A regional education authority is tendering for benchtop CNC milling and engraving machines for its vocational schools. Pupils will engrave plates and cut small moulds in aluminium, brass, plastics and board. We expect to build 200 a year.

**Work**
- Cutting area 400 × 400 mm, with at least 100 mm of vertical stroke.
- Workpieces up to 25 kg. An 80 mm high blank must pass under the cutter with 30 mm of tool showing.
- The schools keep their M8 clamping sets.
- Cutter speed 24,000 rpm at 0.6 N·m, shanks to 6 mm. Allow 310 N of cutting force at the spindle nose.
- Rapid moves 4 m/min horizontally and 3 m/min vertically.
- Position true to 0.1 mm over 300 mm.

**Place**
- It stands in the schools' interlocked guarded bays, which open at the front: 1,000 mm wide, 1,000 mm deep and 1,200 mm high inside. Nothing may leave that space at any point of travel, cables and any hoses included.
- No more than 200 kg, for the authority's lift table.
- Chips, board dust and cutting mist every day. Pupils lean on covers, so allow 200 N from a hand.
- Lessons go on beside it, so it should run quietly.

**Supply and safety**
- 220 V single phase, 2.5 kVA at most, electrics to EN 60204-1.
- The control cabinet and any pump are a separate lot, built to our requirements. Everything must unplug at the rear.
- The head must not sink when power is cut.

Price weighs heavily in the scoring, but so does a five-year service clause: a middle-priced machine.

We are a small machine-tool shop with our own milling and sheet metal work. Volumes don't pay for dies or moulds, and our mill can't get round the outside of anything much over half a metre in one clamping.

# The design

**What has to move past what**

The cutter must reach every point of a 400 mm square, so something travels 400 mm each way. I give X and Y 410 mm between buffers, 5 mm spare at each end.

I compare three layouts. With a column behind the table and an arm over it, the table's rear edge comes 410 mm behind the cutter at full travel, so the arm must be longer than that. A gantry travelling over a fixed table saves depth, but it drives the whole bridge, about 70 kg with its head, from two sides. A fixed bridge with the table passing underneath moves about 50 kg with a full workpiece, from one central screw. Its price is depth. The table sweeps from 125 mm in front of the base to 695 mm behind its front face, and the rear connections end at 733 mm: 858 mm in all, which the bay allows. I take the fixed bridge. No cable then moves with the table either.

The table rides on two 20 mm profile rails, 224 mm apart, with four blocks. Travel, block spacing and block length add up to 410 + 86 + 77.5 = 573.5 mm, so 600 mm rails fit and the base is 610 mm long. The worst cut presses down at a corner, 225 mm from the middle of the blocks in Y and 205 mm in X: 310 × 225 / 86 / 2 + 310 × 205 / 224 / 2 + 310 / 4 ≈ 625 N on one block. The table and a centred workpiece add about 180 N. Such blocks are rated above 10 kN, so stiffness matters here and strength doesn't.

**Iron for the frame**

With 200 kg allowed, I spend mass on grey iron: base, two columns, beam and table. Aluminium profiles need no patterns, but have two thirds of the stiffness and damp less. Welded steel would need stress relief before milling. At 200 a year wooden patterns pay; the shapes take 1° of draft outside, 1.5° in the pockets and 3 mm of machining stock.

The columns are 44 mm thick and about 102 mm deep at the top. Under 310 N sideways the pair sways 310 × 238³ / (2 × 12 × 110,000 × 724,000) ≈ 0.002 mm if the beam holds their tops square. The beam is a ribbed casting, open at the back so that it can be cored simply and can take cables. That makes it softer in twist than a closed box. With the head down, the nose is 198 mm below the beam's middle and 209 mm in front of its face, so 310 N in the worst direction twists it with 310 × 0.288 ≈ 89 N·m. This is the frame's weak spot.

The base and the 622 mm beam are too long for our mill to go round, so their outsides are cut in two halves. Every seat of the Y axis is cut in one clamping. The first rail of each pair lies against a milled shoulder; screw supports and motor bracket lie against one milled wall. One dowel on the left column lets the fitter swing the beam until X is square to Y, then bolt it.

The table has 25 mm of iron with four 10 mm T-slots for the schools' M8 clamps. Glued phenolic strips, 14 mm thick, take the pupils' slips, and the machine skims them level. Clamping studs must be that much longer.

**One drive, three times**

Belts are cheap but stretch, and a Z axis on a belt drops. Servos cost more than this price class bears. I use the same 16 × 5 mm rolled ball screw and NEMA 23 stepper on every axis, coupled 1:1. The cut needs 310 × 0.005 / (2π × 0.9) = 0.27 N·m. The motor should give about 0.9 N·m up to 600 rpm, or 1,020 N at 3 m/min. Z also lifts its slide, about 8.6 kg, so it needs about 395 N. At its 2 N·m holding torque the motor can push with 2,260 N. The coupling is rated at 5 N·m; a pair of 7001 angular contact bearings takes the thrust, and their data sheet must confirm that peak. Polyurethane rings meet the nut at each end of travel.

With a 5 mm lead, the slide's weight turns the Z screw with only about 0.06 N·m. I expect detent torque and seal drag near 0.1 N·m, but that margin is too thin above pupils' hands. So the Z motor has a spring-applied brake that grips without power. It is rated at 1.5 N·m; the slide with a hand's 200 N on top turns the screw with about 0.2 N·m. The brake makes this motor 116 mm long instead of 76, and the hood is 40 mm taller for it. Its two wires end in the Z motor's rear socket, which has six pins, so pulling that plug sets the brake too. At a stop the cabinet must cut the brake's current and short the Z motor's windings.

**The head**

0.6 N·m at 24,000 rpm is 1.5 kW. An air-cooled spindle blows dust about and its fan is loud, so I buy a water-cooled one, 80 mm in diameter, with an ER11 collet. It lies in a bored aluminium seat under a cap with four M6 screws, so it comes out forwards. Saddle, slide and holder are milled aluminium, because X and Z carry them.

X and Z run on 15 mm rails. A sideways cut loads a Z block with 310 × 199 / 68 / 2 + 78 ≈ 530 N sideways and about 170 N fore and aft, again far below its rating. The nose travels from 4 to 124 mm above the strips, and the beam's underside clears them by 123 mm.

**Keeping chips out**

Bellows on Y would lie flat under the chips and need room for their folds at both ends. I fix a steel cover over the ways instead and let the table's carrier reach round it from below. The cover lies 4 mm under the table. Two welded flats stiffen it, with 4.5 mm left between them and the carrier; the cover's drip lips have 3 mm. A hand's 200 N at mid-span bends it about 2 mm.

X and Z do get bellows, since these stand upright and most chips fall off. Closed, the 25 folds on X take 63 mm. They run into a box at each end of the beam; the right one also covers the X motor. This sets the width at 790 mm.

Covers are 1.5 mm steel, laser cut, bent and powder coated, with cheeks welded on where a box needs ends. That needs no tooling. Flats are sawn bar. The one bracket with an awkward shape, between hood and drag chain, is printed in nylon.

**Hoses and cables**

Two hoses and the spindle cable arch over into the hood in a conduit, whose slack serves Z. The arch tops out at 1,016 mm with the head as drawn; I allow 35 mm more at the top of Z. A drag chain bending to 50 mm radius runs along the beam, and a duct leads down behind the left column to a terminal box at the rear. Water unions sit on an ear outside that box. An M6 terminal on the base takes the main earth lead.

**Assembly and service**

Columns go on first, while the base can still be tipped. The table is built up on its carrier and run onto the first Y rail; the second rail is tightened where the table leaves it open. Then come the Y drive, beam, X axis, saddle, Z axis, X bellows and end boxes, hood, Z bellows, spindle, cables, terminal box and last the way and front covers. The end boxes slide off sideways by 77 mm, and the bay leaves 105 mm. The Y blocks' grease nipples face out between guard and cover. The terminal box is wired from above, under a lid.

**Check against the brief**

- Area 400 × 400 mm: met, 410 mm between buffers.
- Stroke 100 mm: met; 120 mm between buffers, about 117 mm below the home switch.
- 80 mm blank with 30 mm of tool: met, about 121 mm under the nose.
- 25 kg: met for the guides. Even at a table corner it adds only 245 × (225 / 86 / 2 + 205 / 224 / 2 + 1 / 4) ≈ 495 N to one block, under 1,300 N with table and cut, against more than 10 kN.
- M8 clamping sets: they fit the slots, but the strips take up 14 mm of stud, so the schools' shortest studs must be replaced; missed for those. I propose to pack longer ones with each machine; they aren't in the model yet, and the authority must say whether it accepts them.
- 310 N: met for guides and motors; thrust bearings and the spindle's own bearings to be confirmed, and stiffness at the nose, chiefly beam twist, to be worked out before the patterns are made, then tested. If the beam is too soft, a plate must close its back.
- Cutter speed, torque and shank: met by the bought spindle's rating.
- Rapids: Z met on the expected torque; X and Y need 800 rpm, where torque falls, so to be checked on the motor's torque curve at 36 V and tested.
- 0.1 mm over 300 mm: to be tested. C7 screws use up half of it, and without encoders a lost step goes unseen. Nut play, squareness and beam twist have to be added up against the other half.
- Bay: met, 790 wide, 858 deep, about 1,050 high, if the plugs and hoses at the rear turn within the 142 mm that is left.
- Unplugging at the rear: met for cables and hoses; missed for the main earth lead, which is bolted on. I ask the authority whether it may stay so, since no pupil can then pull it out; if not, it needs a locking plug.
- 200 kg: estimated at 166 kg, to be weighed.
- 200 N on covers: on paper the way cover stays about 1 mm off the carrier with a hand at its middle; a push at its edge, which also twists it, is still to be calculated, and that and the other covers are to be tested.
- Supply 2.5 kVA: a plain inverter misses it at full spindle power, at about 75% efficiency and a power factor of 0.65: 1.5 / 0.75 / 0.65 ≈ 3.1 kVA. Our requirements for the cabinet therefore ask for an inverter with power factor correction: 1.5 / 0.75 / 0.95 ≈ 2.1 kVA, with 0.4 left for the rest; to be measured.
- Head holding without power: met by the brake's rating, 1.5 N·m against 0.06 from the slide; to be tested.
- Noise, sealing against dust and mist, and EN 60204-1: to be tested.
- Five-year service: not shown. The life of spindle bearings, ball screws, bellows and moving cables must be worked out from data sheets and the schools' yearly hours, and a way to grease X, Z and the Y screw's nut laid down.
- Price: not costed; castings and bought parts need quotes before we tender.

design.py (build123d, millimetres) builds the pieces and their assembly, and ends with product, the parts list, where each made piece names the folder of its shop programs. Its other words: bodies: what moves as one, the first standing still; joins: how the copies of a body hold; joints: a tree, each at 0 in the pose drawn; flexible: thin and springy; stops: copies that meet at the end of a range; loops: pins that close a linkage; couples: gears, screws, belts and cables; cables: drawn only; order: each copy with the way it comes from, and how far; show: about six seconds of the product at work; slings: cloth or cord fast to two bodies; in_place: wound, tied or threaded where it sits; carries: the load of its use; yearly: how many are made in a year; spec: the ratings, loads, sizes and flows of such a product; drives: what moves each axis; tools: tool points with their payload; unit: two parts of one bought reducer or screw; tolerances: datums, sizes and fits that matter, by piece. Part 1 of 4:

FILE: design.py
"""Twitte desktop CNC milling machine: fixed bridge, moving table, water-cooled spindle."""
import math
from collections import namedtuple
from functools import cache

from build123d import *


UP, DOWN, RIGHT, LEFT, BACK, FRONT = (0, 0, 1), (0, 0, -1), (1, 0, 0), (-1, 0, 0), (0, 1, 0), (0, -1, 0)
SIDES = (-1, 1)
CUT = Mode.SUBTRACT
PITCH = {3: 0.5, 4: 0.7, 5: 0.8, 6: 1, 8: 1.25, 10: 1.5}  # ISO metric coarse
CLEAR = {3: 3.4, 4: 4.5, 5: 5.5, 6: 6.6, 8: 9, 10: 11}
SEAT = {4: 8, 5: 9.5, 6: 11, 8: 14, 10: 18}  # counterbores for ISO 4762 heads
SHEET, BEND_R = 1.5, 1.5
STOCK, DRAFT, CORE_DRAFT = 3, 1, 1.5  # sand castings: machining stock, draft outside and in pockets
CLINCH = {3: (4.2, 6.3, 1.5), 4: (5.4, 7.9, 2)}  # self-clinching nuts: hole, body and height
STANDOFF_HOLE, STANDOFF_H = 4.2, 8
DOWEL_D, DOWEL_L, DOWEL_DEPTH = 6, 20, 12
DIAMOND_L, DIAMOND_LAND, DIAMOND_PLAY, DIAMOND_GRIP = 23, 1, 0.03, 0.015  # the second pin of each pair is relieved toward the first, so that their distance may stray by 0.07

Y_RANGE, X_RANGE, Z_RANGE = (-177, 233), (-40, 370), (-85, 35)
TABLE_Y, HEAD_X = 257, -165

# Base
BASE_W, BASE_L, BASE_H = 512, 610, 107
FOOT_L, FOOT_H = 52, 15
FOOT_BOSS_D, FOOT_BOSS_X, FOOT_BOSS_IN = 30, 213, 16  # a boss in each foot takes a levelling screw or a bolt from the bench
BASE_SKIRT, BASE_WALL, BASE_RIB, RIB_FOOT, CEILING, TROUGH = 6, 8, 5, 42, 97, 105
LEDGE_X, LEDGE_Z, MOTOR_CEILING = 216, 80, 88  # thick places under the columns and the Y motor's bracket
Y_GAUGE, Y_SEAT, PAD_X, STRIP_W = 224, 124, (98, 124), 72  # rail pads and the drive's strip
RIDGE_X, RIDGE_Z = (141, 150), 145
BASE_DRAIN_X, BASE_DRAIN_Y = 70, (80, 230, 380, 520)
SHOULDER = 2.5  # the first rail of each pair lies against it
BLOCK_SHOULDER = 3  # each carriage lies against its blocks' sides

# Table and carrier
TABLE_W, TABLE_L, TABLE_T, TABLE_Z = 400, 410, 25, 183
SPOIL_T = 14  # phenolic strips on the iron take the cutter's slips; clamping studs are so much longer
SLOT_PITCH, SLOT_W, SLOT_DEPTH, TEE_W, TEE_H = 100, 10, 14, 17, 7  # in the iron; the widths and the undercut take M8 T-bolts for DIN 650 size 10
TABLE_POCKET_W, TABLE_SKIN, TABLE_RIM = 70, 11, 10
HOLD_D, HOLD_SINK, HOLD_SEAT, TABLE_HOLD_Y = 6.6, 6, 18, 130  # holes by which the castings are screwed to the mill; the spoil strips close those of the table
CARRIER_W, CARRIER_L, CARRIER_T, CHEEK_W = 362, 190, 15, 16
CARRIER_STEP_X, CARRIER_STEP, TABLE_BOLT_X = 138, 4, 172
CARRIER_FRONT, CARRIER_NOTCH_W, CARRIER_CORNER = -54, 320, 11  # between its cheeks the carrier is cut back for the way cover's flap
Y_BLOCK_GAP, Y_BLOCK_SHIFT = 86, 20  # the blocks lie behind the table's middle
GREASE_DROP, GREASE_TILT = 6, 14  # the Y blocks' nipples look out between guard and way cover

# Columns and beam
COLUMN_T, COLUMN_TOE, COLUMN_FRONT, COLUMN_BACK = 44, 423, 494, 596
COLUMN_ANKLE, COLUMN_KNEE, KNEE_R = 144, 244, 40
BEAM_L, BEAM_H, BEAM_Z = 622, 158, 424
BEAM_WEB, BEAM_END_WEB, BEAM_RIB_TOP, BEAM_FLANGE, BEAM_RIB, BEAM_CELLS = 32, 41, 80, 11, 7, 5
BEAM_GRIP = 8  # the iron under the heads of the bolts into the columns, whose seats are cut below the cast skin
BEAM_TOP, BEAM_SHELF, BEAM_LIP, TRAY_SEAT_W = 70, 34, 21, 18  # the casting's top behind the strip, and the shelf for the chain
X_GAUGE, X_BLOCK_GAP = 100, 104
FRAME_Y, FRAME_LIP, STRIP_FLANGE = 442, 8, 19
END_PLATE_T, BOX_X, BOX_DEPTH, BOX_CHAMFER = 18, (318, 395), 110, 21
BOX_SCREW_X, BOX_SCREW_Z = 323, 68
BOX_PLAY, BOX_TOP_SCREWS = 0.8, (-20, 15)  # a box seats on two edges of its end plate and clears the others
END_PLATE_FRONT, END_REBATE = 32, 70  # the bellows pass in front of the end plates, and the chain over their rebates
EDGE_BAR_W, EDGE_BAR_T, EDGE_BAR_LIP, EDGE_BAR_BEVEL = 20, 4, 1, 20  # the bevel behind it leads the pleats into the box
MOTOR_WINDOW, MOTOR_WINDOW_Z, WINDOW_R, CABLE_HOLE, BEAM_CABLE_Z = 62, -38, 6, 12, -48
CLIPS_X, CLIP_Z, CLIP_SCREW_Z, CLIP_BORE, CLIP_BAND = (140, 0, -140), 362.5, 350, 10.2, 1  # cable clips in the beam's back

# Head
HOOD_W, HOOD_FRONT, HOOD_BACK, HOOD_TAIL = 152, 346, 440, 582
HOOD_BOTTOM, HOOD_EAVE, HOOD_HIP, HOOD_TOP, HOOD_CHAMFER, HOOD_RIDGE = 345, 597, 646, 788, 20, 476
WINDOW_W, WINDOW_Z, WINDOW_TAB = 132, (360, 637), 14
HOOD_SCREW_Y, HOOD_SCREW_Z = 433, (353, 480, 595)
HATCH_W, HATCH_Y, HATCH_LAP, HATCH_SCREW_X, HATCH_SCREW_Y = 140, (368, 472), (14, 5), 64, (385, 455)  # over the Z motor
Z_SEAT_Y, Z_GAUGE, Z_RAIL_Z = 402, 100, 486
SADDLE_FOOT, EAR_W, EAR_H, EAR_Y, EAR_T, SADDLE_GRIP = 347, 182, 140, 450, 11, 35
SLIDE_W, SLIDE_T, SLIDE_Z, Z_BLOCK_Z = 140, 12, (445, 580), (476, 544)
BOSS_W, BOSS_FOOT, SLIDE_RIB = 110, 472, 6  # the boss backs the top of the spindle's clamp
HOLDER_W, HOLDER_T, HOLDER_FOOT, HOLDER_BACK = 128, 16, 417, 345
HOLDER_SCREW_X, HOLDER_SCREW_Z = 38, (519, 569)
INNER_SCREW_X, INNER_SCREW_Z, INNER_GRIP, HOLDER_DOWEL_X = 10, 490, 11, 46  # two bolts behind the spindle, and two pins that keep it square
CLAMP_W, CLAMP_H, CLAMP_GAP, CAP_T, CAP_R = 108, 88, 1, 31, 48
CAP_SCREW_X, CAP_SCREW_Z, CAP_SCREW_SINK = 46, (15, 73), 7
SPINDLE_D, SPINDLE_L, SPINDLE_Y, SPINDLE_Z, NOSE_L = 80, 188, 285, 353, 42
PORT_R, PORT_ANGLES, NIPPLE_H, PLUG_H = 32, (226, 294), 26, 52

# Sheet covers
APRON_DEPTH, APRON_TOP, APRON_KNEE, APRON_LAP, APRON_FOOT = 40, 19, 69, 32, 1
APRON_SCREW_Y, APRON_SCREW_Z = 19, (15, 95)
WAY_W, WAY_Z, WAY_LIP, WAY_LIP_ANGLE, WAY_SLOT = 304, 179, 11.5, 30, (60, 4)
WAY_FOOT, WAY_LAP, WAY_SCREW_X = 78, 18, 80
WAY_RIB_W, WAY_RIB_T, WAY_RIB_X, WAY_RIB_L = 40, 4, 60, 598  # two flats under the cover, so that it bears a hand or a workpiece
GUARD_H, GUARD_FLANGE, GUARD_SCREW_X, GUARD_SCREW_Y = 40, 21, 163, (16, 181, 346, 511, 580)
REAR_W, REAR_DEPTH, REAR_TOP, REAR_FLANGE = 300, 105, 163, 20  # the terminal box
REAR_SCREW_X, REAR_SCREW_Z, GROMMET_D, GROMMET_AT = 163, (35, 85), 44, (655, 52)
END_WALL_FOOT, END_WALL_SCREW_Z = 88, 97  # it shuts the box off from the Y ways
LID_EAVE, LID_LIP, LID_SCREW_Y = 10, 7.5, (645, 695)  # the lid's lips lead what runs off the table to the sides, away from the sockets
WATER_EAR_X, WATER_EAR_Z = -200, (66, 138)  # the water unions sit on an ear, outside the box
SOCKETS = {"water in": (-180, 118, 16), "water out": (-180, 86, 16), "spindle": (-62, 75, 20), "Z motor": (-15, 55, 16),
           "X motor": (20, 55, 16), "Y motor": (62, 55, 16), "switches": (100, 45, 16)}  # x, z and thread on the rear cover
SHELL_L = 35  # the spindle socket's back shell
WATER, MOTORS = ("water in", "water out"), ("Z motor", "X motor", "Y motor")
BOARD_SIZE, BOARD_CORNER, BOARD_T, BOARD_HOLES, BOARD_AT = (70, 50), 2, 1.6, (60, 40), (95, 122)
BOARD_PLUGS = {"cabinet": (0, 15), "X": (-17, -14), "Y": (0, -14), "Z": (17, -14)}
EARTH_AT, EARTH_STUD_AT, EARTH_WASHER_T, LUG_T, LUG_L, Y_CABLE_Z = (-62, 35), (-62, 130), 0.6, 0.8, 17, 45
EARTH_TERMINAL_Z = 60  # outside, in the boss of the right rear foot
REAR_DRAIN_D, REAR_DRAIN_AT = 8, (105, 665)  # condensation runs out

# Bellows
PLEAT_DEPTH, CLOTH_T, FRAME_T, PLEAT_LAND = 12, 0.22, 1.5, 2  # the depth when closed
X_FOLDS, X_BELLOWS_H, X_TAB, X_TAB_SCREW = 25, 152, 16, 38
SPACER_L, SPACER_AT = 30, (50, 20)  # the X bellows end inside the boxes, where each fold keeps 2.5 when closed; their frames' screws lie there too
Z_FOLDS, Z_BELLOWS_W, Z_BELLOWS_Y, Z_FRAME_SCREW = (10, 8), 128, 348, 49

# Drag chain, duct and conduit
LINK_PITCH, LINK_H, LINK_W, LINK_PLATE, LINK_PLAY, STUD_D, STUD_SHANK = 26, 21, 44, 2.4, 0.2, 10, 6
LINK_SWING, END_SWING = (0, 30), (-10, 45)  # links stop straight, so the upper run carries itself, and at a radius of 50; the hood's bracket pivots
CHAIN_Y, TRAY_Z, CHAIN_BEND_X, LYING_LINKS = 549, 492, 89, 9
CHAIN_ANGLES = (9, 38, 68, 98, 127, 150, 157, 170, 180, 186, 187, 187, 187)
CHAIN_MEETS = 7  # the links before this one hang on the beam's end of the chain, the others on the hood's
END_L, END_SCREW = 34, (27, 9)
COMB_L, COMB_T, LOOM_W, LOOM_H, TIE_W, TIE_T = 14, 2.3, 33, 13.4, 4.8, 1.2  # the cables are tied to a comb on each end bracket
HOOD_END_Y, HOOD_END_TOP, HOOD_END_SCREW_Y, HOOD_END_SCREW_Z = (524, 582), 643, (538, 558), 633
TRAY_X, TRAY_SCREW_X = (-195, 300), (-170, -60, 50, 160, 270)  # at the right end of X the chain lies as far as 280
DUCT_TOP, DUCT_LINKS = 324, 5
CONDUIT_D, CONDUIT_BORE, CONDUIT_PITCH, CONDUIT_AT, CONDUIT_SINK = 34.5, 28, 5, (-32, 400), 14
CONDUIT_RISE, CONDUIT_ARCS = 18, ((100, -39), (70, 208), (2100, 6))  # straight, then (radius, angle) of each bend
FITTING_M, FITTING_D, FITTING_H = 32, 42, 32
LANES = {"water in": (-12.3, -2.5, 8), "water out": (-4, -2.5, 8), "spindle": (4.3, -2.5, 8), "Z motor": (12.5, -3.5, 6), "X motor": (12.5, 3.5, 6),
         "Z switch": (-8, 4.5, 4), "X switch": (0, 4.5, 4), "Z brake": (5.7, 4.5, 4)}  # each line's place in the loom, sideways and across, and its diameter

# Profile guides, HGR with HGH..CA blocks
Guide = namedtuple("Guide", "w h m bore seat sink block_w block_l body_l block_h gap holes thread")
HG20 = Guide(20, 17.5, 5, 6, 9.5, 8.5, 44, 77.5, 50.5, 30, 4.6, (36, 32), 6)
HG15 = Guide(15, 15, 4, 4.5, 7.5, 5.3, 34, 61.4, 39.4, 28, 4.3, (26, 26), 5)
LONG_RAIL, SHORT_RAIL, RAIL_PITCH, GUIDE_PLAY = 600, 260, 60, 0.04
RAIL_CAP_T, RAIL_CAP_GRIP = 1.1, 0.1

# The feed drive of all three axes: x runs from the screw's shoulder to the motor, z toward the carriage
SCREW_D, LEAD, JOURNAL_D, JOURNAL_L, END_D, DRIVE_END, FLOAT_END = 16, 5, 12, 39, 10, 54, 11  # SFU1605, ends for BK12 and BF12
NUT_D, NUT_L, FLANGE_D, FLANGE_T, FLANGE_FLATS, FLANGE_PCD = 28, 50, 48, 10, 40, 38  # SFU1605 nut
HOUSING_W, HOUSING_Z, HOUSING_PLAY = 50, (-19, 22), 0.05
SUPPORT_W, AXIS_H, SUPPORT_SHOULDER, SUPPORT_TOP, SUPPORT_BOLTS = 60, 25, 6, 18, 46  # BK12 and BF12
BK_L, BK_COVER, BK_SPIGOT, BF_L, LOCKNUT_AT = 25, 5, 3, 20, 26
BEARING_7001, BEARING_6000 = (12, 28, 8, 17.1), (10, 26, 8, 15.1)  # bore, outside, width, over the inner ring
BUFFER_BORE, BUFFER_D, BUFFER_T = 18, 28, 12  # it stands still, clear of the screw; the peak force at full speed squeezes it by 5, and 7 are free
BACKING = (17, 30, 3)  # the washer that keeps a buffer out of the BF12's bore
CIRCLIP_GROOVE = (9.6, 1.15)  # DIN 471, 10 x 1
COUPLING_D, COUPLING_AT, HUB_L, JAW_L, HUB_SCREW = 25, 42, 10, 10, (8.5, 3.5)
BRACKET_X, BRACKET_T, BRACKET_W, BRACKET_Z, BRACKET_FOOT, BRACKET_STEP = (42, 84), 12, 60, (-33, 29), 13, 30
RECESS, BRACKET_SEAT_R = (-SUPPORT_W / 2, SUPPORT_W / 2 + 2), 11  # supports and motor bracket lie against its first wall, which puts them in line
MOTOR_W, MOTOR_L, MOTOR_PILOT, MOTOR_HOLES, MOTOR_FLANGE, SHAFT_D, SHAFT_L = 56.4, 76, 38.1, 47.14, 5, 8, 21  # NEMA 23
PLUG_X, PLUG_W, PLUG_T, PLUG_WALL, PLUG_DEPTH = (57, 72), 16, 8.5, 1.2, 10  # JST VH, on the motor's rear cap
BRAKE_L = 40  # behind the Z motor; its springs grip when the current is off
SWITCH_AT, SWITCH_GAP, SWITCH_L = (-20, 17), 1, 40  # it sees the nut housing 3 before the buffer; its thread sets the gap
STOP_T, STOP_SCREW, STOP_NECK, STOP_TOP, STOP_BORE = 16, 20, 30, 15, 18

# Sizes that follow
COLUMN_X = (BASE_W - COLUMN_T) / 2
COLUMN_H = BEAM_Z - BEAM_H / 2 - BASE_H
BEAM_DEPTH = COLUMN_BACK - COLUMN_FRONT
CARRIER_Z = Y_SEAT + HG20.block_h
CARRIER_H = TABLE_Z - CARRIER_Z
SLOTS_X = [SLOT_PITCH * (k - 1.5) for k in range(4)]
SADDLE_W = HOOD_W - 2 * SHEET
SADDLE_BACK = Z_SEAT_Y - (COLUMN_FRONT - HG15.block_h)
SADDLE_T = BLOCK_SHOULDER - SADDLE_BACK
SLIDE_BACK = Z_SEAT_Y - HG15.block_h
BOSS_T = SLIDE_BACK - HOLDER_BACK
HOLDER_H = SLIDE_Z[1] - HOLDER_FOOT
HOLDER_REACH = HOLDER_BACK - SPINDLE_Y
NUT_HOME = -(BK_COVER + BUFFER_T + NUT_L)  # the nut's flange when it meets the buffer at the motor end
NUT_AT = [NUT_HOME - travel[1] for travel in (Y_RANGE, X_RANGE, Z_RANGE)]
NUT_FAR = [nut + travel[0] for nut, travel in zip(NUT_AT, (Y_RANGE, X_RANGE, Z_RANGE))]
BF_AT = NUT_FAR[0] - BUFFER_T - BACKING[2] - BF_L / 2
LONG_THREAD = -BF_AT - BEARING_6000[2] / 2
STOP_AT = NUT_FAR[2] - BUFFER_T - STOP_T / 2
SHORT_THREAD = -STOP_AT + STOP_T / 2 - 6
Y_SHOULDER, X_SHOULDER, Z_SHOULDER = 529, 227, 562  # where each screw's shoulder lies
SADDLE_Y = (SADDLE_FOOT - BEAM_Z, Z_SHOULDER + BRACKET_X[1] - BEAM_Z)
BELLOWS_Y = FRAME_Y + SHEET + EDGE_BAR_T + 1
X_FRAME_X = BEAM_L / 2 + END_PLATE_T + SPACER_L
CARRIER_LANDS = [((HG20.block_w - Y_GAUGE) / 2, -HOUSING_W / 2 - 2), (HOUSING_W / 2, (Y_GAUGE - HG20.block_w) / 2)]  # they locate the four blocks and the nut housing
SADDLE_LAND = ((HG15.block_w - X_GAUGE) / 2 + 2, (X_GAUGE - HG15.block_w) / 2)
SLIDE_LAND = ((Z_GAUGE - HG15.block_w) / 2 - SLIDE_RIB, (Z_GAUGE - HG15.block_w) / 2)
TURNED_RECESS = (-RECESS[1], -RECESS[0])  # in x of the base and the saddle

# Where the large pieces lie. The beam, saddle and slide have x across, y up and z toward the operator.
FACING = Rot(90, 0, 0)
AT_CARRIER = Pos(0, TABLE_Y, CARRIER_Z)
AT_TABLE = Pos(0, TABLE_Y, TABLE_Z)
AT_COLUMNS = [Pos(s * COLUMN_X, 0, BASE_H) for s in SIDES]
AT_BEAM = Pos(0, COLUMN_FRONT, BEAM_Z) * FACING
AT_SADDLE = Pos(HEAD_X, Z_SEAT_Y, BEAM_Z) * FACING
AT_SLIDE = Pos(HEAD_X, SLIDE_BACK, SLIDE_Z[0]) * FACING
AT_HOLDER = Pos(HEAD_X, SPINDLE_Y, HOLDER_FOOT)
AT_SPINDLE = Pos(HEAD_X, SPINDLE_Y, SPINDLE_Z)
AT_HOOD = Pos(HEAD_X, 0, 0)
BEAM_ENDS = [AT_BEAM, AT_BEAM * Rot(0, 0, 180)]
Y_DRIVE = Pos(0, Y_SHOULDER, BASE_H + AXIS_H) * Rot(0, 0, 90)  # in the base
X_DRIVE = Pos(X_SHOULDER, 0, HG15.block_h - BLOCK_SHOULDER - HOUSING_Z[1])  # in the beam
Z_DRIVE = Pos(0, Z_SHOULDER - BEAM_Z, HG15.block_h - HOUSING_Z[1]) * Rot(0, 0, 90)  # in the saddle
DRIVES = [Y_DRIVE, AT_BEAM * X_DRIVE, AT_SADDLE * Z_DRIVE]
NUTS = [drive * Pos(x, 0, 0) for drive, x in zip(DRIVES, NUT_AT)]
Y_RAILS = [Pos(s * Y_GAUGE / 2, BASE_L / 2, Y_SEAT) * Rot(0, 0, 90) for s in SIDES]  # in the base
X_RAILS = [Pos(0, s * X_GAUGE / 2, 0) for s in SIDES]  # in the beam
Z_RAILS = [Pos(s * Z_GAUGE / 2, Z_RAIL_Z - BEAM_Z, 0) * Rot(0, 0, 90) for s in SIDES]  # in the saddle
Y_BLOCKS = [Pos(s * Y_GAUGE / 2, TABLE_Y + Y_BLOCK_SHIFT + e * Y_BLOCK_GAP / 2, Y_SEAT) * Rot(0, 0, 90 * e) for s in SIDES for e in SIDES]
X_BLOCKS = [AT_BEAM * rail * Pos(HEAD_X + e * X_BLOCK_GAP / 2, 0, 0) * Rot(0, 0, 90 - 90 * e) for rail in X_RAILS for e in SIDES]
Z_BLOCKS = [AT_SADDLE * Pos(s * Z_GAUGE / 2, z - BEAM_Z, 0) * Rot(0, 0, 90 * e) for s in SIDES for e, z in zip(SIDES, Z_BLOCK_Z)]


def mid(pair):
    return (pair[0] + pair[1]) / 2


def span(pair):
    return abs(pair[1] - pair[0])


def across(size):
    return (-size / 2, size / 2)


def grid(xs, ys, zs):
    """Every point with one of these x, y and z; each is a number or a list."""
    xs, ys, zs = ([v] if isinstance(v, (int, float)) else v for v in (xs, ys, zs))
    return [(x, y, z) for x in xs for y in ys for z in zs]


def spots(places, points):
    """The points, moved to one place or to each of several."""
    return [tuple(round(v, 3) for v in (place * Pos(*p)).position) for place in (places if isinstance(places, list) else [places]) for p in points]


def lifted(points, way, by):
    return [tuple(Vector(p) + Vector(way) * by) for p in points]


def rail_holes(length, z=0):
    count = (length - 10) // RAIL_PITCH + 1
    return grid([RAIL_PITCH * (k - (count - 1) / 2) for k in range(count)], 0, z)


def block_holes(guide):
    return grid(across(guide.holes[0]), across(guide.holes[1]), guide.block_h)


# Holes. Each set starts at its points, on a face that looks along "way".
Taps = namedtuple("Taps", "points way m depth through pitch", defaults=(False, None))
Bolts = namedtuple("Bolts", "points way m depth sink seat", defaults=(0, None))  # clearance holes, counterbored by "sink"
Bores = namedtuple("Bores", "points way d depth")

BK_HOLES = grid((6, 19), across(SUPPORT_BOLTS), -AXIS_H)
BF_HOLES = grid(BF_AT, across(SUPPORT_BOLTS), -AXIS_H)
BK_COVER_HOLES = grid(0, across(26), across(26))
BRACKET_HOLES = grid((48, 59), across(44), BRACKET_Z[0])
MOTOR_SCREWS = grid(BRACKET_X[1], across(MOTOR_HOLES), across(MOTOR_HOLES))
SWITCH_HOLE = grid(*SWITCH_AT, -AXIS_H)
STOP_HOLES = grid(STOP_AT, across(2 * STOP_SCREW), -AXIS_H)
FLANGE_HOLES = [(FLANGE_T, s * FLANGE_PCD / 2 * math.cos(math.radians(a)), FLANGE_PCD / 2 * math.sin(math.radians(a))) for s in SIDES for a in (-45, 0, 45)]
HOUSING_HOLES = grid((FLANGE_T + 10, NUT_L - 10), across(40), HOUSING_Z[1])
FOOT_BOLTS, FOOT_DOWELS = grid(0, (436, 478, 530, 580), 0), grid(0, (504, 555), 0)  # in a column
TOP_BOLTS, TOP_DOWEL = grid(across(22), (546, 582), COLUMN_H), grid(0, 564, COLUMN_H)  # the beam is swung square about the left column's dowel
TABLE_BOLTS, TABLE_DOWELS = grid(across(2 * TABLE_BOLT_X), (-70, 0, 70), 0), grid(TABLE_BOLT_X, across(172), 0)
FOOT_BOSSES = grid(across(2 * FOOT_BOSS_X), (FOOT_BOSS_IN, BASE_L - FOOT_BOSS_IN), 0)
GREASE_PORT = grid(HG20.block_l / 2, 0, HG20.block_h - GREASE_DROP)
END_BOLTS = grid(BEAM_L / 2, across(120), -10) + grid(BEAM_L / 2, across(38), -45)
STRIP_SCREWS = grid((-280, -140, 0, 140, 280), 13 - BEAM_H / 2, 0)
BOX_Z = (COLUMN_FRONT - FRAME_Y - BOX_DEPTH + SHEET, COLUMN_FRONT - FRAME_Y - SHEET)  # between the cheeks
BOX_FRONT_SCREWS, BOX_REAR_SCREWS = (grid(BOX_SCREW_X, across(2 * BOX_SCREW_Z), z) for z in BOX_Z[::-1])
BOX_EDGE_SCREWS = grid(BOX_SCREW_X, BEAM_H / 2 - SHEET, BOX_TOP_SCREWS)
SPACERS = grid(BEAM_L / 2 + END_PLATE_T, across(2 * SPACER_AT[0]), SPACER_AT[1])
X_TAB_SCREWS = grid(across(EAR_W - X_TAB), across(2 * X_TAB_SCREW), Z_SEAT_Y - EAR_Y)
Z_FRAME_SCREWS = [grid(across(2 * Z_FRAME_SCREW), Z_BELLOWS_Y + PLEAT_DEPTH / 2 - 1, z) for z in (WINDOW_Z[0], BOSS_FOOT, SLIDE_Z[1], WINDOW_Z[1])]
HOOD_SCREWS = [grid(s * SADDLE_W / 2, HOOD_SCREW_Y, HOOD_SCREW_Z) for s in SIDES]
HOOD_END_SCREWS = grid(HOOD_W / 2, HOOD_END_SCREW_Y, HOOD_END_SCREW_Z)
HATCH_SCREWS = grid(across(2 * HATCH_SCREW_X), HATCH_SCREW_Y, HOOD_TOP)
HOLDER_SCREWS = grid(across(2 * HOLDER_SCREW_X), HOLDER_REACH, [z - HOLDER_FOOT for z in HOLDER_SCREW_Z])
INNER_SCREWS = grid(across(2 * INNER_SCREW_X), HOLDER_REACH, INNER_SCREW_Z - HOLDER_FOOT)
HOLDER_DOWELS = grid(across(2 * HOLDER_DOWEL_X), HOLDER_REACH, mid(HOLDER_SCREW_Z) - HOLDER_FOOT)
CAP_SCREWS = grid(across(2 * CAP_SCREW_X), CLAMP_GAP / 2, CAP_SCREW_Z)
APRON_SCREWS = [grid(s * BASE_W / 2, APRON_SCREW_Y, APRON_SCREW_Z) for s in SIDES]
GUARD_SCREWS = [grid(s * GUARD_SCREW_X, GUARD_SCREW_Y, BASE_H) for s in SIDES]
REAR_SCREWS = [grid(s * REAR_SCREW_X, BASE_L, REAR_SCREW_Z) for s in SIDES]
WAY_FRONT_SCREWS = grid(across(2 * WAY_SCREW_X), 0, WAY_FOOT + 8)
WAY_REAR_SCREWS = grid(across(2 * WAY_SCREW_X), BASE_L + WAY_LAP - 8, WAY_Z - SHEET)
END_WALL_SCREWS = grid(across(2 * WAY_SCREW_X), BASE_L, END_WALL_SCREW_Z)
LID_SCREWS = [grid(s * REAR_SCREW_X, LID_SCREW_Y, REAR_TOP) for s in SIDES]
TRAY_SCREWS = grid(TRAY_SCREW_X, COLUMN_BACK - 7, BEAM_Z + BEAM_SHELF)
CLIP_SCREWS = grid(CLIPS_X, COLUMN_BACK, CLIP_SCREW_Z)
REAR_Y = BASE_L + REAR_DEPTH
BOARD_POSTS = grid([BOARD_AT[0] + x for x in across(BOARD_HOLES[0])], REAR_Y, [BOARD_AT[1] + z for z in across(BOARD_HOLES[1])])


def chain_places():
    """Each link's place from the fixed end on, and last that of the bracket on the hood."""
    x, z, places = CHAIN_BEND_X - LYING_LINKS * LINK_PITCH, TRAY_Z + LINK_H / 2, []
    for angle in (0,) * LYING_LINKS + CHAIN_ANGLES + (180,):
        places.append(Pos(x, CHAIN_Y, z) * Rot(0, -angle, 0))
        x, z = x + LINK_PITCH * math.cos(math.radians(angle)), z + LINK_PITCH * math.sin(math.radians(angle))
    return places


CHAIN = chain_places()
DUCT = [Location(Plane((-COLUMN_X, COLUMN_BACK + LINK_H / 2, DUCT_TOP - k * LINK_PITCH), x_dir=DOWN, z_dir=BACK)) for k in range(DUCT_LINKS + 1)]
FIRST_END_SCREWS = grid(-END_SCREW[0], across(2 * END_SCREW[1]), -LINK_H / 2)
LAST_END_SCREWS = grid(END_SCREW[0], across(2 * END_SCREW[1]), -LINK_H / 2)


def inside(frame, points):
    """Points of the machine, as the piece at that frame has them."""
    return spots(frame.inverse(), points)


BASE_HOLES = {
    "drains": Bores(grid(across(2 * BASE_DRAIN_X), BASE_DRAIN_Y, TROUGH), UP, HOLD_D, TROUGH - MOTOR_CEILING),
    "front feet": Taps(FOOT_BOSSES[::2], DOWN, 10, 20),
    "rear feet": Taps(FOOT_BOSSES[1::2], DOWN, 10, 20),
    "Y rails": Taps(spots(Y_RAILS, rail_holes(LONG_RAIL)), UP, 5, 13),
    "fixed support": Taps(spots(Y_DRIVE, BK_HOLES), UP, 6, BASE_H - MOTOR_CEILING, True),
    "floating support": Taps(spots(Y_DRIVE, BF_HOLES), UP, 6, BASE_H - CEILING, True),
    "motor bracket": Taps(spots(Y_DRIVE, BRACKET_HOLES), UP, 5, 11, True),
    "home switch": Taps(spots(Y_DRIVE, SWITCH_HOLE), UP, 8, BASE_H - MOTOR_CEILING, True, 1),
    "guards": Taps(GUARD_SCREWS[0] + GUARD_SCREWS[1], UP, 4, BASE_H - CEILING, True),
    "column dowels": Bores(spots(AT_COLUMNS, FOOT_DOWELS), UP, DOWEL_D, DOWEL_DEPTH),
    "column bolts": Bolts(lifted(spots(AT_COLUMNS, FOOT_BOLTS), DOWN, BASE_H - LEDGE_Z + 4), DOWN, 10, BASE_H - LEDGE_Z + 4, 6),
    "front cover, left": Taps(APRON_SCREWS[0], LEFT, 5, 12),
    "front cover, right": Taps(APRON_SCREWS[1], RIGHT, 5, 12),
    "way cover": Taps(WAY_FRONT_SCREWS, FRONT, 4, 10, True),
    "rear cover": Taps(REAR_SCREWS[0] + REAR_SCREWS[1], BACK, 4, 10, True),
    "earth": Taps([(EARTH_AT[0], BASE_L, EARTH_AT[1])], BACK, 5, 10, True),
    "earth terminal": Taps([(FOOT_BOSS_X, BASE_L, EARTH_TERMINAL_Z)], BACK, 6, 14),
    "end wall": Taps(END_WALL_SCREWS, BACK, 4, 8),
    "switch cable": Bores([(-SWITCH_AT[1], BASE_L, Y_CABLE_Z)], BACK, CABLE_HOLE, 14)}
COLUMN_HOLES = {
    "foot bolts": Taps(FOOT_BOLTS, DOWN, 10, 19),
    "foot dowels": Bores(FOOT_DOWELS, DOWN, DOWEL_D, DOWEL_DEPTH),
    "beam bolts": Taps(TOP_BOLTS, UP, 8, 19),
    "beam dowel": Bores(TOP_DOWEL, UP, DOWEL_D, DOWEL_DEPTH),
    "duct": Taps(inside(AT_COLUMNS[0], spots(DUCT[-1], LAST_END_SCREWS)), BACK, 3, 7)}
BEAM_HOLES = {
    "X rails": Taps(spots(X_RAILS, rail_holes(LONG_RAIL)), UP, 4, 9),
    "fixed support": Taps(spots(X_DRIVE, BK_HOLES), UP, 6, 11),
    "floating support": Taps(spots(X_DRIVE, BF_HOLES), UP, 6, 11),
    "motor bracket": Taps(spots(X_DRIVE, BRACKET_HOLES), UP, 5, 15, True),
    "home switch": Taps(spots(X_DRIVE, SWITCH_HOLE), UP, 8, 19, True, 1),
    "strips": Taps(spots([Pos(), Rot(0, 0, 180)], STRIP_SCREWS), UP, 4, 8),
    "column dowel": Bores(inside(AT_BEAM, spots(AT_COLUMNS[0], TOP_DOWEL)), FRONT, DOWEL_D, 14),
    "column bolts": Bolts(lifted(inside(AT_BEAM, spots(AT_COLUMNS, TOP_BOLTS)), BACK, BEAM_H / 2 + BEAM_SHELF + 5), BACK, 8, BEAM_H / 2 + BEAM_SHELF + 5, BEAM_H / 2 + BEAM_SHELF + 5 - BEAM_GRIP),
    "tray": Taps(inside(AT_BEAM, TRAY_SCREWS), BACK, 4, 11, True),
    "right end plate": Taps(END_BOLTS, RIGHT, 6, 16),
    "left end plate": Taps(spots(Rot(0, 0, 180), END_BOLTS), LEFT, 6, 16),
    "motor cable": Bores([(BEAM_L / 2, 0, BEAM_CABLE_Z)], RIGHT, CABLE_HOLE, 16),
    "duct and clips": Taps(inside(AT_BEAM, spots(DUCT[0], FIRST_END_SCREWS) + CLIP_SCREWS), DOWN, 3, 7)}
TABLE_HOLES = {
    "carrier": Taps(TABLE_BOLTS, DOWN, 8, 16),
    "dowels": Bores(TABLE_DOWELS, DOWN, DOWEL_D, DOWEL_DEPTH),
    "first hold": Bores(grid(0, across(2 * TABLE_HOLD_Y), TABLE_T), UP, HOLD_D, TABLE_SKIN),
    "second hold": Bolts(grid(across(2 * SLOT_PITCH), across(2 * TABLE_HOLD_Y), TABLE_T), UP, 6, TABLE_SKIN, HOLD_SINK, HOLD_SEAT)}
CARRIER_HOLES = {
    "blocks and nut housing": Bolts(lifted(inside(AT_CARRIER, spots(Y_BLOCKS, block_holes(HG20)) + spots(NUTS[0], HOUSING_HOLES)), UP, CARRIER_T), UP, 5, CARRIER_T, 8),
    "table": Bolts(lifted(TABLE_BOLTS, UP, CARRIER_STEP), DOWN, 8, CARRIER_H - CARRIER_STEP, 8.5),
    "dowels": Bores(lifted(TABLE_DOWELS, UP, CARRIER_H), UP, DOWEL_D, DOWEL_DEPTH)}
SADDLE_HOLES = {
    "X blocks": Bolts(lifted(inside(AT_SADDLE, spots(X_BLOCKS, block_holes(HG15))), UP, SHOULDER - SADDLE_BACK), UP, 4, SHOULDER - SADDLE_BACK, SHOULDER - SADDLE_BACK - SADDLE_GRIP - 0.5),
    "nut housing": Bolts(lifted(inside(AT_SADDLE, spots(NUTS[1], HOUSING_HOLES)), UP, SADDLE_T), UP, 5, SADDLE_T, SADDLE_T - SADDLE_GRIP),
    "Z rails": Taps(spots(Z_RAILS, rail_holes(SHORT_RAIL)), UP, 4, 9),
    "fixed support": Taps(spots(Z_DRIVE, BK_HOLES), UP, 6, 11),
    "stop plate": Taps(spots(Z_DRIVE, STOP_HOLES), UP, 5, 11),
    "motor bracket": Taps(spots(Z_DRIVE, BRACKET_HOLES), UP, 5, 11, True),
    "home switch": Taps(spots(Z_DRIVE, SWITCH_HOLE), UP, 8, 19, True, 1),
    "bellows": Taps(X_TAB_SCREWS, UP, 4, EAR_T, True),
    "hood, left": Taps(inside(AT_SADDLE, spots(AT_HOOD, HOOD_SCREWS[0])), LEFT, 4, 8),
    "hood, right": Taps(inside(AT_SADDLE, spots(AT_HOOD, HOOD_SCREWS[1])), RIGHT, 4, 8)}
SLIDE_HOLES = {
    "Z blocks": Bolts(lifted(inside(AT_SLIDE, spots(Z_BLOCKS, block_holes(HG15))), UP, BOSS_T), UP, 4, BOSS_T, BOSS_T - 7.5),
    "nut housing": Bolts(lifted(inside(AT_SLIDE, spots(NUTS[2], HOUSING_HOLES)), UP, BOSS_T), UP, 5, BOSS_T, BOSS_T - 6.5),
    "holder": Taps(inside(AT_SLIDE, spots(AT_HOLDER, HOLDER_SCREWS + INNER_SCREWS)), UP, 8, 17),
    "dowels": Bores(inside(AT_SLIDE, spots(AT_HOLDER, HOLDER_DOWELS)), UP, DOWEL_D, DOWEL_DEPTH),
    "lower bellows": Taps(inside(AT_SLIDE, spots(AT_HOOD, Z_FRAME_SCREWS[1])), FRONT, 3, 7),
    "upper bellows": Taps(inside(AT_SLIDE, spots(AT_HOOD, Z_FRAME_SCREWS[2])), BACK, 3, 7)}
HOLDER_HOLES = {
    "slide": Bolts(lifted(HOLDER_SCREWS, FRONT, HOLDER_T), FRONT, 8, HOLDER_T),
    "behind the spindle": Bolts(lifted(INNER_SCREWS, FRONT, 2 * HOLDER_T), FRONT, 8, 2 * HOLDER_T, 2 * HOLDER_T - INNER_GRIP),
    "dowels": Bores(HOLDER_DOWELS, BACK, DOWEL_D, DOWEL_DEPTH),
    "cap": Taps(CAP_SCREWS, FRONT, 6, 18)}
CAP_HOLES = {"pinch screws": Bolts(lifted(CAP_SCREWS, FRONT, CAP_T + CLAMP_GAP / 2), FRONT, 6, CAP_T, CAP_SCREW_SINK)}
HOUSING_TAPS = {"flange": Taps(FLANGE_HOLES, LEFT, 5, 11.5), "carriage": Taps(HOUSING_HOLES, UP, 5, 11.5)}
BRACKET_TAPS = {"motor": Taps(MOTOR_SCREWS, RIGHT, 5, 12.5), "foot": Bolts(lifted(BRACKET_HOLES, UP, BRACKET_FOOT), UP, 5, BRACKET_FOOT)}
STOP_PLATE_HOLES = {"saddle": Bolts(grid(0, across(2 * STOP_SCREW), SUPPORT_SHOULDER), UP, 5, AXIS_H + SUPPORT_SHOULDER)}
END_PLATE_HOLES = {
    "beam": Bolts(lifted(END_BOLTS, RIGHT, END_PLATE_T), RIGHT, 6, END_PLATE_T),
    "cable": Bores([(BEAM_L / 2 + END_PLATE_T, 0, BEAM_CABLE_Z)], RIGHT, CABLE_HOLE, END_PLATE_T),
    "spacers": Taps(SPACERS, RIGHT, 4, 8),
    "box, rear": Taps(BOX_REAR_SCREWS, DOWN, 4, 8),
    "box, top": Taps(BOX_EDGE_SCREWS, BACK, 4, 8)}
EDGE_BAR_TAPS = Taps(grid(BOX_SCREW_X - BEAM_L / 2, across(2 * BOX_SCREW_Z), 0), DOWN, 4, EDGE_BAR_T, True)


# Features
def facing(points, way):
    return [Location(Plane(origin=p, z_dir=way)) for p in points]


def block(x, y, z, mode=Mode.ADD):
    """A box between three pairs of coordinates."""
    with Locations((mid(x), mid(y), mid(z))):
        Box(span(x), span(y), span(z), mode=mode)


def rounds(points, way, d, depth, mode=CUT):
    """Cylinders that go in from the points, against way."""
    with Locations(*facing(points, way)):
        Cylinder(d / 2, depth, align=(Align.CENTER, Align.CENTER, Align.MAX), mode=mode)


def drilled(*sets):
    """Cuts sets of tapped, clearance and plain holes. A blind tap's core goes 2.5 pitches deeper."""
    for holes in sets:
        if isinstance(holes, Taps):
            pitch = holes.pitch or PITCH[holes.m]
            rounds(holes.points, holes.way, holes.m, holes.depth + 2 * holes.through)
            if not holes.through:
                rounds(holes.points, holes.way, holes.m - pitch, holes.depth + 2.5 * pitch)
        elif isinstance(holes, Bolts):
            rounds(holes.points, holes.way, CLEAR[holes.m], holes.depth)
            if holes.sink:
                rounds(holes.points, holes.way, holes.seat or SEAT[holes.m], holes.sink)
        else:
            rounds(*holes)


def outline(corners, radii=None, plane=Plane.XY):
    """A polygon, with the corners of the numbers in radii rounded."""
    with BuildSketch(plane) as sketch:
        turning = sum(a[0] * b[1] - a[1] * b[0] for a, b in zip(corners, [*corners[1:], corners[0]]))
        Polygon(*(corners if turning > 0 else corners[::-1]), align=None)
        for k, radius in (radii or {}).items():
            fillet(sketch.vertices().sort_by_distance((*corners[k], 0))[0], radius)
    return sketch.sketch


def mirrored(half):
    return [*half, *[(-x, y) for x, y in half[::-1] if x]]


def turned(corners, axis=Axis.X, mode=Mode.ADD):
    """Revolves (along, radius) corners about X or Z."""
    revolve(outline(corners) if axis == Axis.X else outline([(r, z) for z, r in corners], plane=Plane.XZ), axis, mode=mode)


def sleeve(x, bore, d):
    turned([(x[0], bore / 2), (x[1], bore / 2), (x[1], d / 2), (x[0], d / 2)])


def hexagon(flats, z, bore=0):
    with BuildSketch(Plane.XY.offset(z[0])) as sketch:
        RegularPolygon(flats / 2, 6, major_radius=False)
        if bore:
            Circle(bore / 2, mode=CUT)
    extrude(sketch.sketch, amount=span(z))


def drafted(x, y, z, corner, taper=DRAFT, root=0):
    """A cast block or pocket: x by y at z[0], narrowing to z[1], where root rounds its edges."""
    with BuildPart() as piece:
        with BuildSketch(Plane((mid(x), mid(y), z[0]), x_dir=RIGHT, z_dir=UP if z[1] > z[0] else DOWN)):
            RectangleRounded(span(x), span(y), corner)
        extrude(amount=span(z), taper=taper)
        if root:
            fillet(piece.edges().group_by(Axis.Z)[-1 if z[1] > z[0] else 0], root)
    return piece.part


def folded(line, plane):
    """The section of a bent sheet: one face follows the line, the metal lies on its left."""
    points = [Vector(p) for p in line]
    lefts = [(b - a).normalized().rotate(Axis.Z, 90) for a, b in zip(points, points[1:])]
    pairs = list(zip([lefts[0], *lefts], [*lefts, lefts[-1]]))
    other = [tuple(p + (a + b) * (SHEET / (1 + a.dot(b))))[:2] for p, (a, b) in zip(points, pairs)]
    radii = {}
    for k, (a, b) in list(enumerate(pairs))[1:-1]:
        outside = a.cross(b).Z > 0
        radii[k], radii[2 * len(line) - 1 - k] = BEND_R + SHEET * outside, BEND_R + SHEET * (not outside)
    return outline([*line, *other[::-1]], radii, plane)


def cheek(line, closing, plane):
    """The flat side that closes a bent sheet of that line."""
    return outline([*line, *closing], {k: BEND_R + SHEET for k in range(1, len(line) - 1)}, plane)


# Castings, as they leave the sand and as they are machined
@cache
def cast_base():
    grown_x, grown_y = across(BASE_W + 2 * STOCK + 4), (-STOCK - 2, BASE_L + STOCK + 2)
    deck, pad, ridge = BASE_H + STOCK, Y_SEAT + SHOULDER + STOCK, RIDGE_Z + STOCK
    top = [(STRIP_W / 2, deck + SHOULDER), (STRIP_W / 2 + 7, TROUGH), (PAD_X[0] - 1, TROUGH), (PAD_X[0], pad), (PAD_X[1], pad), (PAD_X[1] + 1, TROUGH),
           (RIDGE_X[0] - 1.5, TROUGH), (RIDGE_X[0], ridge), (RIDGE_X[1] + STOCK - 0.5, ridge), (RIDGE_X[1] + STOCK + 0.5, deck), (BASE_W, deck), (BASE_W, ridge + 5)]
    roots = {k: 3 for n in (1, 2, 5, 6, 9) for k in (n, 2 * len(top) - 1 - n)}
    inner = BASE_W / 2 - BASE_WALL
    row = (BASE_L - 2 * BASE_WALL + BASE_RIB) / 4
    rows = [(BASE_WALL + k * row, BASE_WALL + (k + 1) * row - BASE_RIB) for k in range(4)]
    with BuildPart() as base:
        add(drafted(grown_x, grown_y, (TROUGH, -STOCK), 4))
        add(drafted(grown_x, grown_y, (TROUGH, ridge), 4))
        extrude(outline(mirrored(top), roots, Plane.XZ), amount=2 * BASE_L, both=True, mode=CUT)
        for plane, ends in ((Plane.YZ, (0, BASE_L)), (Plane.XZ, across(BASE_W))):  # the arches between the four feet
            a, b = ends[0] + FOOT_L, ends[1] - FOOT_L
            extrude(outline([(a - 5, -5), (b + 5, -5), (b - FOOT_H, FOOT_H), (a + FOOT_H, FOOT_H)], plane=plane), amount=2 * BASE_L, both=True, mode=CUT)
        add(drafted(across(BASE_W - 2 * BASE_SKIRT), (BASE_SKIRT, BASE_L - BASE_SKIRT), (-STOCK, RIB_FOOT), 14, CORE_DRAFT), mode=CUT)
        for k, y in enumerate(rows):
            add(drafted(across(Y_GAUGE - BASE_RIB), y, (RIB_FOOT, MOTOR_CEILING if k == 3 else CEILING), 13, CORE_DRAFT, 4), mode=CUT)
            for s in SIDES:
                rib = (Y_GAUGE + BASE_RIB) / 2
                add(drafted((s * rib, s * inner), y, (RIB_FOOT, LEDGE_Z if k > 1 else CEILING), 13, CORE_DRAFT, 4), mode=CUT)
                if k > 1:
                    add(drafted((s * (rib + 6), s * LEDGE_X), (y[0] + 6, y[1] - 6), (LEDGE_Z, CEILING), 10, CORE_DRAFT, 4), mode=CUT)
        r = FOOT_BOSS_D / 2
        boss = outline([(0, -STOCK), (r - 2, -STOCK), (r, CEILING), (r + 5, CEILING), (r + 5, CEILING + 1), (0, CEILING + 1)], {2: 4}, Plane.XZ)
        with Locations(*FOOT_BOSSES):
            add(revolve(boss, Axis.Z, mode=Mode.PRIVATE))
    return base.part


def make_base():
    with BuildPart() as base:
        add(cast_base())
        block(across(BASE_W), (0, BASE_L), (0, RIDGE_Z), Mode.INTERSECT)
        length = (-1, BASE_L + 1)
        block(across(STRIP_W + 20), length, (BASE_H + SHOULDER, RIDGE_Z), CUT)
        block((-STRIP_W / 2 - 10, TURNED_RECESS[1]), length, (BASE_H, RIDGE_Z), CUT)
        block((PAD_X[0] - 2, PAD_X[1] + 2), length, (Y_SEAT + SHOULDER, RIDGE_Z), CUT)
        block(((Y_GAUGE - HG20.w) / 2, PAD_X[1] + 2), length, (Y_SEAT, RIDGE_Z), CUT)
        block((2 - PAD_X[0], -2 - PAD_X[1]), length, (Y_SEAT, RIDGE_Z), CUT)
        for s in SIDES:
            block((s * RIDGE_X[1], s * BASE_W), length, (BASE_H, RIDGE_Z), CUT)
        with BuildSketch(Plane.XY.offset(BASE_H + AXIS_H + BRACKET_Z[0])):  # the motor bracket's seat
            with Locations((mid(TURNED_RECESS), Y_SHOULDER + BRACKET_STEP)):
                RectangleRounded(span(RECESS), 80, BRACKET_SEAT_R, align=(Align.CENTER, Align.MIN))
        extrude(amount=20, mode=CUT)
        drilled(*BASE_HOLES.values())
    return base.part


@cache
def cast_column():
    side = [(COLUMN_TOE, -STOCK), (COLUMN_BACK + STOCK, -STOCK), (COLUMN_BACK + STOCK, COLUMN_H + STOCK), (COLUMN_FRONT, COLUMN_H + STOCK),
            (COLUMN_FRONT, COLUMN_KNEE - BASE_H), (COLUMN_TOE, COLUMN_ANKLE - BASE_H)]
    with BuildPart() as column:
        extrude(outline(side, {4: KNEE_R, 5: KNEE_R / 2}, Plane.YZ), amount=COLUMN_T / 2, both=True, taper=DRAFT)
    return column.part


def make_column():
    with BuildPart() as column:
        add(cast_column())
        block(across(2 * COLUMN_T), (0, COLUMN_BACK), (0, COLUMN_H), Mode.INTERSECT)
        drilled(*COLUMN_HOLES.values())
    return column.part


BEAM_PARTING = X_DRIVE.position.Z - AXIS_H + STOCK


@cache
def cast_beam():
    grown_x, grown_y = across(BEAM_L + 2 * STOCK + 2), (-BEAM_H / 2 - STOCK - 1.5, BEAM_TOP + 0.5)
    front, back, recess = SHOULDER + STOCK, -BEAM_DEPTH - STOCK, span(RECESS) / 2 - STOCK
    hollow = (BEAM_FLANGE - BEAM_H / 2, BEAM_SHELF - BEAM_FLANGE + 3)
    cell = (BEAM_L - 2 * BEAM_FLANGE + BEAM_RIB) / BEAM_CELLS
    shelf = [(BEAM_H, 1 - BEAM_LIP), (BEAM_TOP, -BEAM_LIP), (BEAM_SHELF + 4, -BEAM_WEB), (BEAM_SHELF + 2.5, back - 1), (BEAM_H, back - 1)]
    with BuildPart() as beam:
        add(drafted(grown_x, grown_y, (BEAM_PARTING, front), 3))
        add(drafted(grown_x, grown_y, (BEAM_PARTING, back), 3))
        extrude(outline(shelf, {2: 4}, Plane.YZ), amount=BEAM_L, both=True, mode=CUT)
        channel = [(mid(RECESS) + y, z) for y, z in mirrored([(recess - 0.5, BEAM_PARTING), (recess + 0.5, front + 1)])]
        extrude(outline(channel, {0: 4, 3: 4}, Plane.YZ), amount=BEAM_L, both=True, mode=CUT)
        add(drafted(across(BEAM_L + 80), (hollow[0] - 1.5, hollow[1] + 1.5), (back, -BEAM_RIB_TOP), 10, CORE_DRAFT), mode=CUT)
        for k in range(BEAM_CELLS):
            x = BEAM_FLANGE - BEAM_L / 2 + k * cell
            add(drafted((x, x + cell - BEAM_RIB), hollow, (-BEAM_RIB_TOP, -BEAM_END_WEB if k in (0, BEAM_CELLS - 1) else -BEAM_WEB), 10, CORE_DRAFT, 4), mode=CUT)
    return beam.part


def make_beam():
    with BuildPart() as beam:
        add(cast_beam())
        block(across(BEAM_L), (-BEAM_H / 2, BEAM_H), (-BEAM_DEPTH, SHOULDER), Mode.INTERSECT)
        length, seat = across(BEAM_L + 2), X_DRIVE.position.Z
        block(length, (-BEAM_H, 0), (0, SHOULDER), CUT)
        block(length, ((X_GAUGE - HG15.w) / 2, BEAM_H), (0, SHOULDER), CUT)
        block(length, RECESS, (seat - AXIS_H, SHOULDER), CUT)
        with BuildSketch(Plane.XY.offset(seat + BRACKET_Z[0])):  # the motor bracket's seat
            with Locations((X_SHOULDER + BRACKET_STEP, mid(RECESS))):
                RectangleRounded(80, span(RECESS), BRACKET_SEAT_R, align=(Align.MIN, Align.CENTER))
        extrude(amount=10, mode=CUT)
        block(length, (BEAM_SHELF, BEAM_H), (-BEAM_DEPTH, TRAY_SEAT_W - BEAM_DEPTH), CUT)
        drilled(*BEAM_HOLES.values())
    return beam.part


@cache
def cast_table():
    row = (TABLE_L - 2 * TABLE_RIM + 7) / 3
    rows = [(TABLE_RIM - TABLE_L / 2 + k * row, TABLE_RIM - TABLE_L / 2 + (k + 1) * row - 7) for k in range(3)]
    depth = (-STOCK, TABLE_T - TABLE_SKIN)
    with BuildPart() as table:
        add(drafted(across(TABLE_W + 2 * STOCK + 1), across(TABLE_L + 2 * STOCK + 1), (TABLE_T + STOCK, -STOCK), 3))
        for x in (-SLOT_PITCH, 0, SLOT_PITCH):
            for y in rows:
                add(drafted((x - TABLE_POCKET_W / 2, x + TABLE_POCKET_W / 2), y, depth, 10, CORE_DRAFT, 4), mode=CUT)
        for s in SIDES:  # the edges are hollow too, short of the carrier's seats
            for e in SIDES:
                add(drafted((s * (2 * SLOT_PITCH - TABLE_POCKET_W / 2), s * (TABLE_W / 2 - 8)), (e * (CARRIER_L / 2 + 2), e * rows[-1][1]), depth, 8, CORE_DRAFT, 4), mode=CUT)
    return table.part

def make_table():
    floor = TABLE_T - SLOT_DEPTH
    with BuildPart() as table:
        add(cast_table())
        block(across(TABLE_W), across(TABLE_L), (0, TABLE_T), Mode.INTERSECT)
        tee = mirrored([(TEE_W / 2, floor), (TEE_W / 2, floor + TEE_H), (SLOT_W / 2, floor + TEE_H), (SLOT_W / 2, TABLE_T)])
        for x in SLOTS_X:
            extrude(outline([(x + u, z) for u, z in tee], plane=Plane.XZ), amount=TABLE_L, both=True, mode=CUT)
        drilled(*TABLE_HOLES.values())
    return table.part


def spoil_strip(width):
    with BuildPart() as strip:
        block(across(width), across(TABLE_L), (0, SPOIL_T))
    return strip.part


SPOIL_W = (SLOT_PITCH - SLOT_W, TABLE_W / 2 - SLOTS_X[-1] - SLOT_W / 2)


def make_inner_spoil_strip():
    return spoil_strip(SPOIL_W[0])


def make_outer_spoil_strip():
    return spoil_strip(SPOIL_W[1])


# Milled pieces
def make_carrier():
    half = [(CARRIER_STEP_X, 0), (CARRIER_STEP_X, CARRIER_STEP), (CARRIER_W / 2, CARRIER_STEP), (CARRIER_W / 2, CARRIER_H),
            (CARRIER_W / 2 - CHEEK_W, CARRIER_H), (CARRIER_W / 2 - CHEEK_W, CARRIER_T)]
    with BuildPart() as carrier:
        extrude(outline(mirrored(half), plane=Plane.XZ), amount=CARRIER_L / 2, both=True)
        for land in CARRIER_LANDS:
            block(land, across(CARRIER_L), (-BLOCK_SHOULDER, 0))
        with BuildSketch():
            with Locations((0, CARRIER_FRONT)):
                RectangleRounded(CARRIER_NOTCH_W, CARRIER_L, CARRIER_CORNER, align=(Align.CENTER, Align.MAX))
        extrude(amount=CARRIER_H, both=True, mode=CUT)
        drilled(*CARRIER_HOLES.values())
    return carrier.part


def make_saddle():
    back, ear, seat = Z_SEAT_Y - HOOD_BACK, Z_SEAT_Y - EAR_Y, Z_DRIVE.position.Z
    with BuildPart() as saddle:
        block(across(SADDLE_W), SADDLE_Y, (back, 0))
        block(across(SADDLE_W), across(EAR_H), (SADDLE_BACK, back))
        block(across(SADDLE_W), SADDLE_LAND, (-SADDLE_T, SADDLE_BACK))
        block(across(EAR_W), across(EAR_H), (ear - EAR_T, ear))
        block((TURNED_RECESS[1], (Z_GAUGE - HG15.w) / 2), SADDLE_Y, (0, SHOULDER))
        block(TURNED_RECESS, SADDLE_Y, (seat - AXIS_H, 0), CUT)
        with BuildSketch(Plane.XY.offset(seat + BRACKET_Z[0])):  # the motor bracket's seat
            with Locations((mid(TURNED_RECESS), Z_DRIVE.position.Y + BRACKET_STEP)):
                RectangleRounded(span(RECESS), 80, BRACKET_SEAT_R, align=(Align.CENTER, Align.MIN))
        extrude(amount=10, mode=CUT)
        drilled(*SADDLE_HOLES.values())
    return saddle.part


def make_z_slide():
    height = span(SLIDE_Z)
    with BuildPart() as slide:
        block(across(SLIDE_W), (0, height), (0, SLIDE_T))
        block(across(BOSS_W), (BOSS_FOOT - SLIDE_Z[0], height), (SLIDE_T, BOSS_T))
        block(SLIDE_LAND, (0, height), (-BLOCK_SHOULDER, 0))
        drilled(*SLIDE_HOLES.values())
    return slide.part


def make_spindle_holder():
    with BuildPart() as holder:
        block(across(HOLDER_W), (HOLDER_REACH - HOLDER_T, HOLDER_REACH), (0, HOLDER_H))
        block(across(CLAMP_W), (CLAMP_GAP / 2, HOLDER_REACH - HOLDER_T), (0, CLAMP_H))
        rounds([(0, 0, 0)], DOWN, SPINDLE_D, CLAMP_H)  # 80 H7 seat for the spindle
        drilled(*HOLDER_HOLES.values())
    return holder.part


def cap_outline():
    with BuildSketch() as sketch:
        with Locations((0, -CAP_T / 2)):
            Rectangle(CLAMP_W, CAP_T)
        Circle(CAP_R)
        with Locations((0, -CLAMP_GAP / 2)):
            Rectangle(2 * CLAMP_W, CLAMP_W, align=(Align.CENTER, Align.MIN), mode=CUT)
        fillet([v for v in vertices() if abs(v.Y + CAP_T) < 0.01 and abs(v.X) < CAP_R], 11)
    return sketch.sketch


def make_clamp_cap():
    with BuildPart() as cap:
        extrude(cap_outline(), amount=CLAMP_H)
        rounds([(0, 0, 0)], DOWN, SPINDLE_D, CLAMP_H)  # 80 H7 seat for the spindle
        pinch = CAP_HOLES["pinch screws"]
        drilled(pinch, Bores(lifted(pinch.points, FRONT, 2), FRONT, SEAT[6], 2))
    return cap.part


def make_nut_housing():
    with BuildPart() as housing:
        block((FLANGE_T, NUT_L), across(HOUSING_W), HOUSING_Z)
        bore = (NUT_D + HOUSING_PLAY) / 2
        turned([(FLANGE_T, 0), (FLANGE_T, bore + 0.5), (FLANGE_T + 0.5, bore), (NUT_L, bore), (NUT_L, 0)], mode=CUT)
        drilled(*HOUSING_TAPS.values())
    return housing.part


def make_motor_bracket():
    face, foot = BRACKET_X[1], BRACKET_Z[0] + BRACKET_FOOT
    side = [(BRACKET_X[0], BRACKET_Z[0]), (face, BRACKET_Z[0]), (face, BRACKET_Z[1]), (face - BRACKET_T, BRACKET_Z[1]), (face - BRACKET_T, foot), (BRACKET_X[0], foot)]
    with BuildPart() as bracket:
        extrude(outline(side, plane=Plane.XZ), amount=BRACKET_W / 2, both=True)
        bore = (MOTOR_PILOT + HOUSING_PLAY) / 2  # NEMA 23 pilot
        turned([(face, 0), (face, bore + 0.4), (face - 0.4, bore), (face - BRACKET_T, bore), (face - BRACKET_T, 0)], mode=CUT)
        drilled(*BRACKET_TAPS.values())
    return bracket.part


def support_outline():
    return mirrored([(SUPPORT_W / 2, -AXIS_H), (SUPPORT_W / 2, SUPPORT_SHOULDER), (17, SUPPORT_SHOULDER), (17, SUPPORT_TOP)])


def make_stop_plate():
    with BuildPart() as plate:
        half = [(SUPPORT_W / 2, -AXIS_H), (SUPPORT_W / 2, SUPPORT_SHOULDER), (STOP_NECK / 2, SUPPORT_SHOULDER), (STOP_NECK / 2, STOP_TOP)]
        extrude(outline(mirrored(half), plane=Plane.YZ), amount=STOP_T / 2, both=True)
        rounds([(STOP_T / 2, 0, 0)], RIGHT, STOP_BORE, STOP_T)
        drilled(*STOP_PLATE_HOLES.values())
    return plate.part


END_PLATE_Y, END_PLATE_Z = (SHEET + BOX_PLAY - BEAM_H / 2, BEAM_H / 2 - SHEET), (BOX_Z[0], END_PLATE_FRONT)


def make_end_plate():
    with BuildPart() as plate:
        with BuildSketch(Plane.YZ.offset(BEAM_L / 2)):
            with Locations((mid(END_PLATE_Y), mid(END_PLATE_Z))):
                Rectangle(span(END_PLATE_Y), span(END_PLATE_Z))
            with Locations((0, MOTOR_WINDOW_Z)):
                RectangleRounded(MOTOR_WINDOW, BOX_DEPTH, WINDOW_R, align=(Align.CENTER, Align.MIN), mode=CUT)
        extrude(amount=END_PLATE_T)
        for s in SIDES:
            block((BEAM_L / 2, BOX_X[0]), (s * END_REBATE, s * BEAM_H), END_PLATE_Z, CUT)
        drilled(*END_PLATE_HOLES.values())
    return plate.part
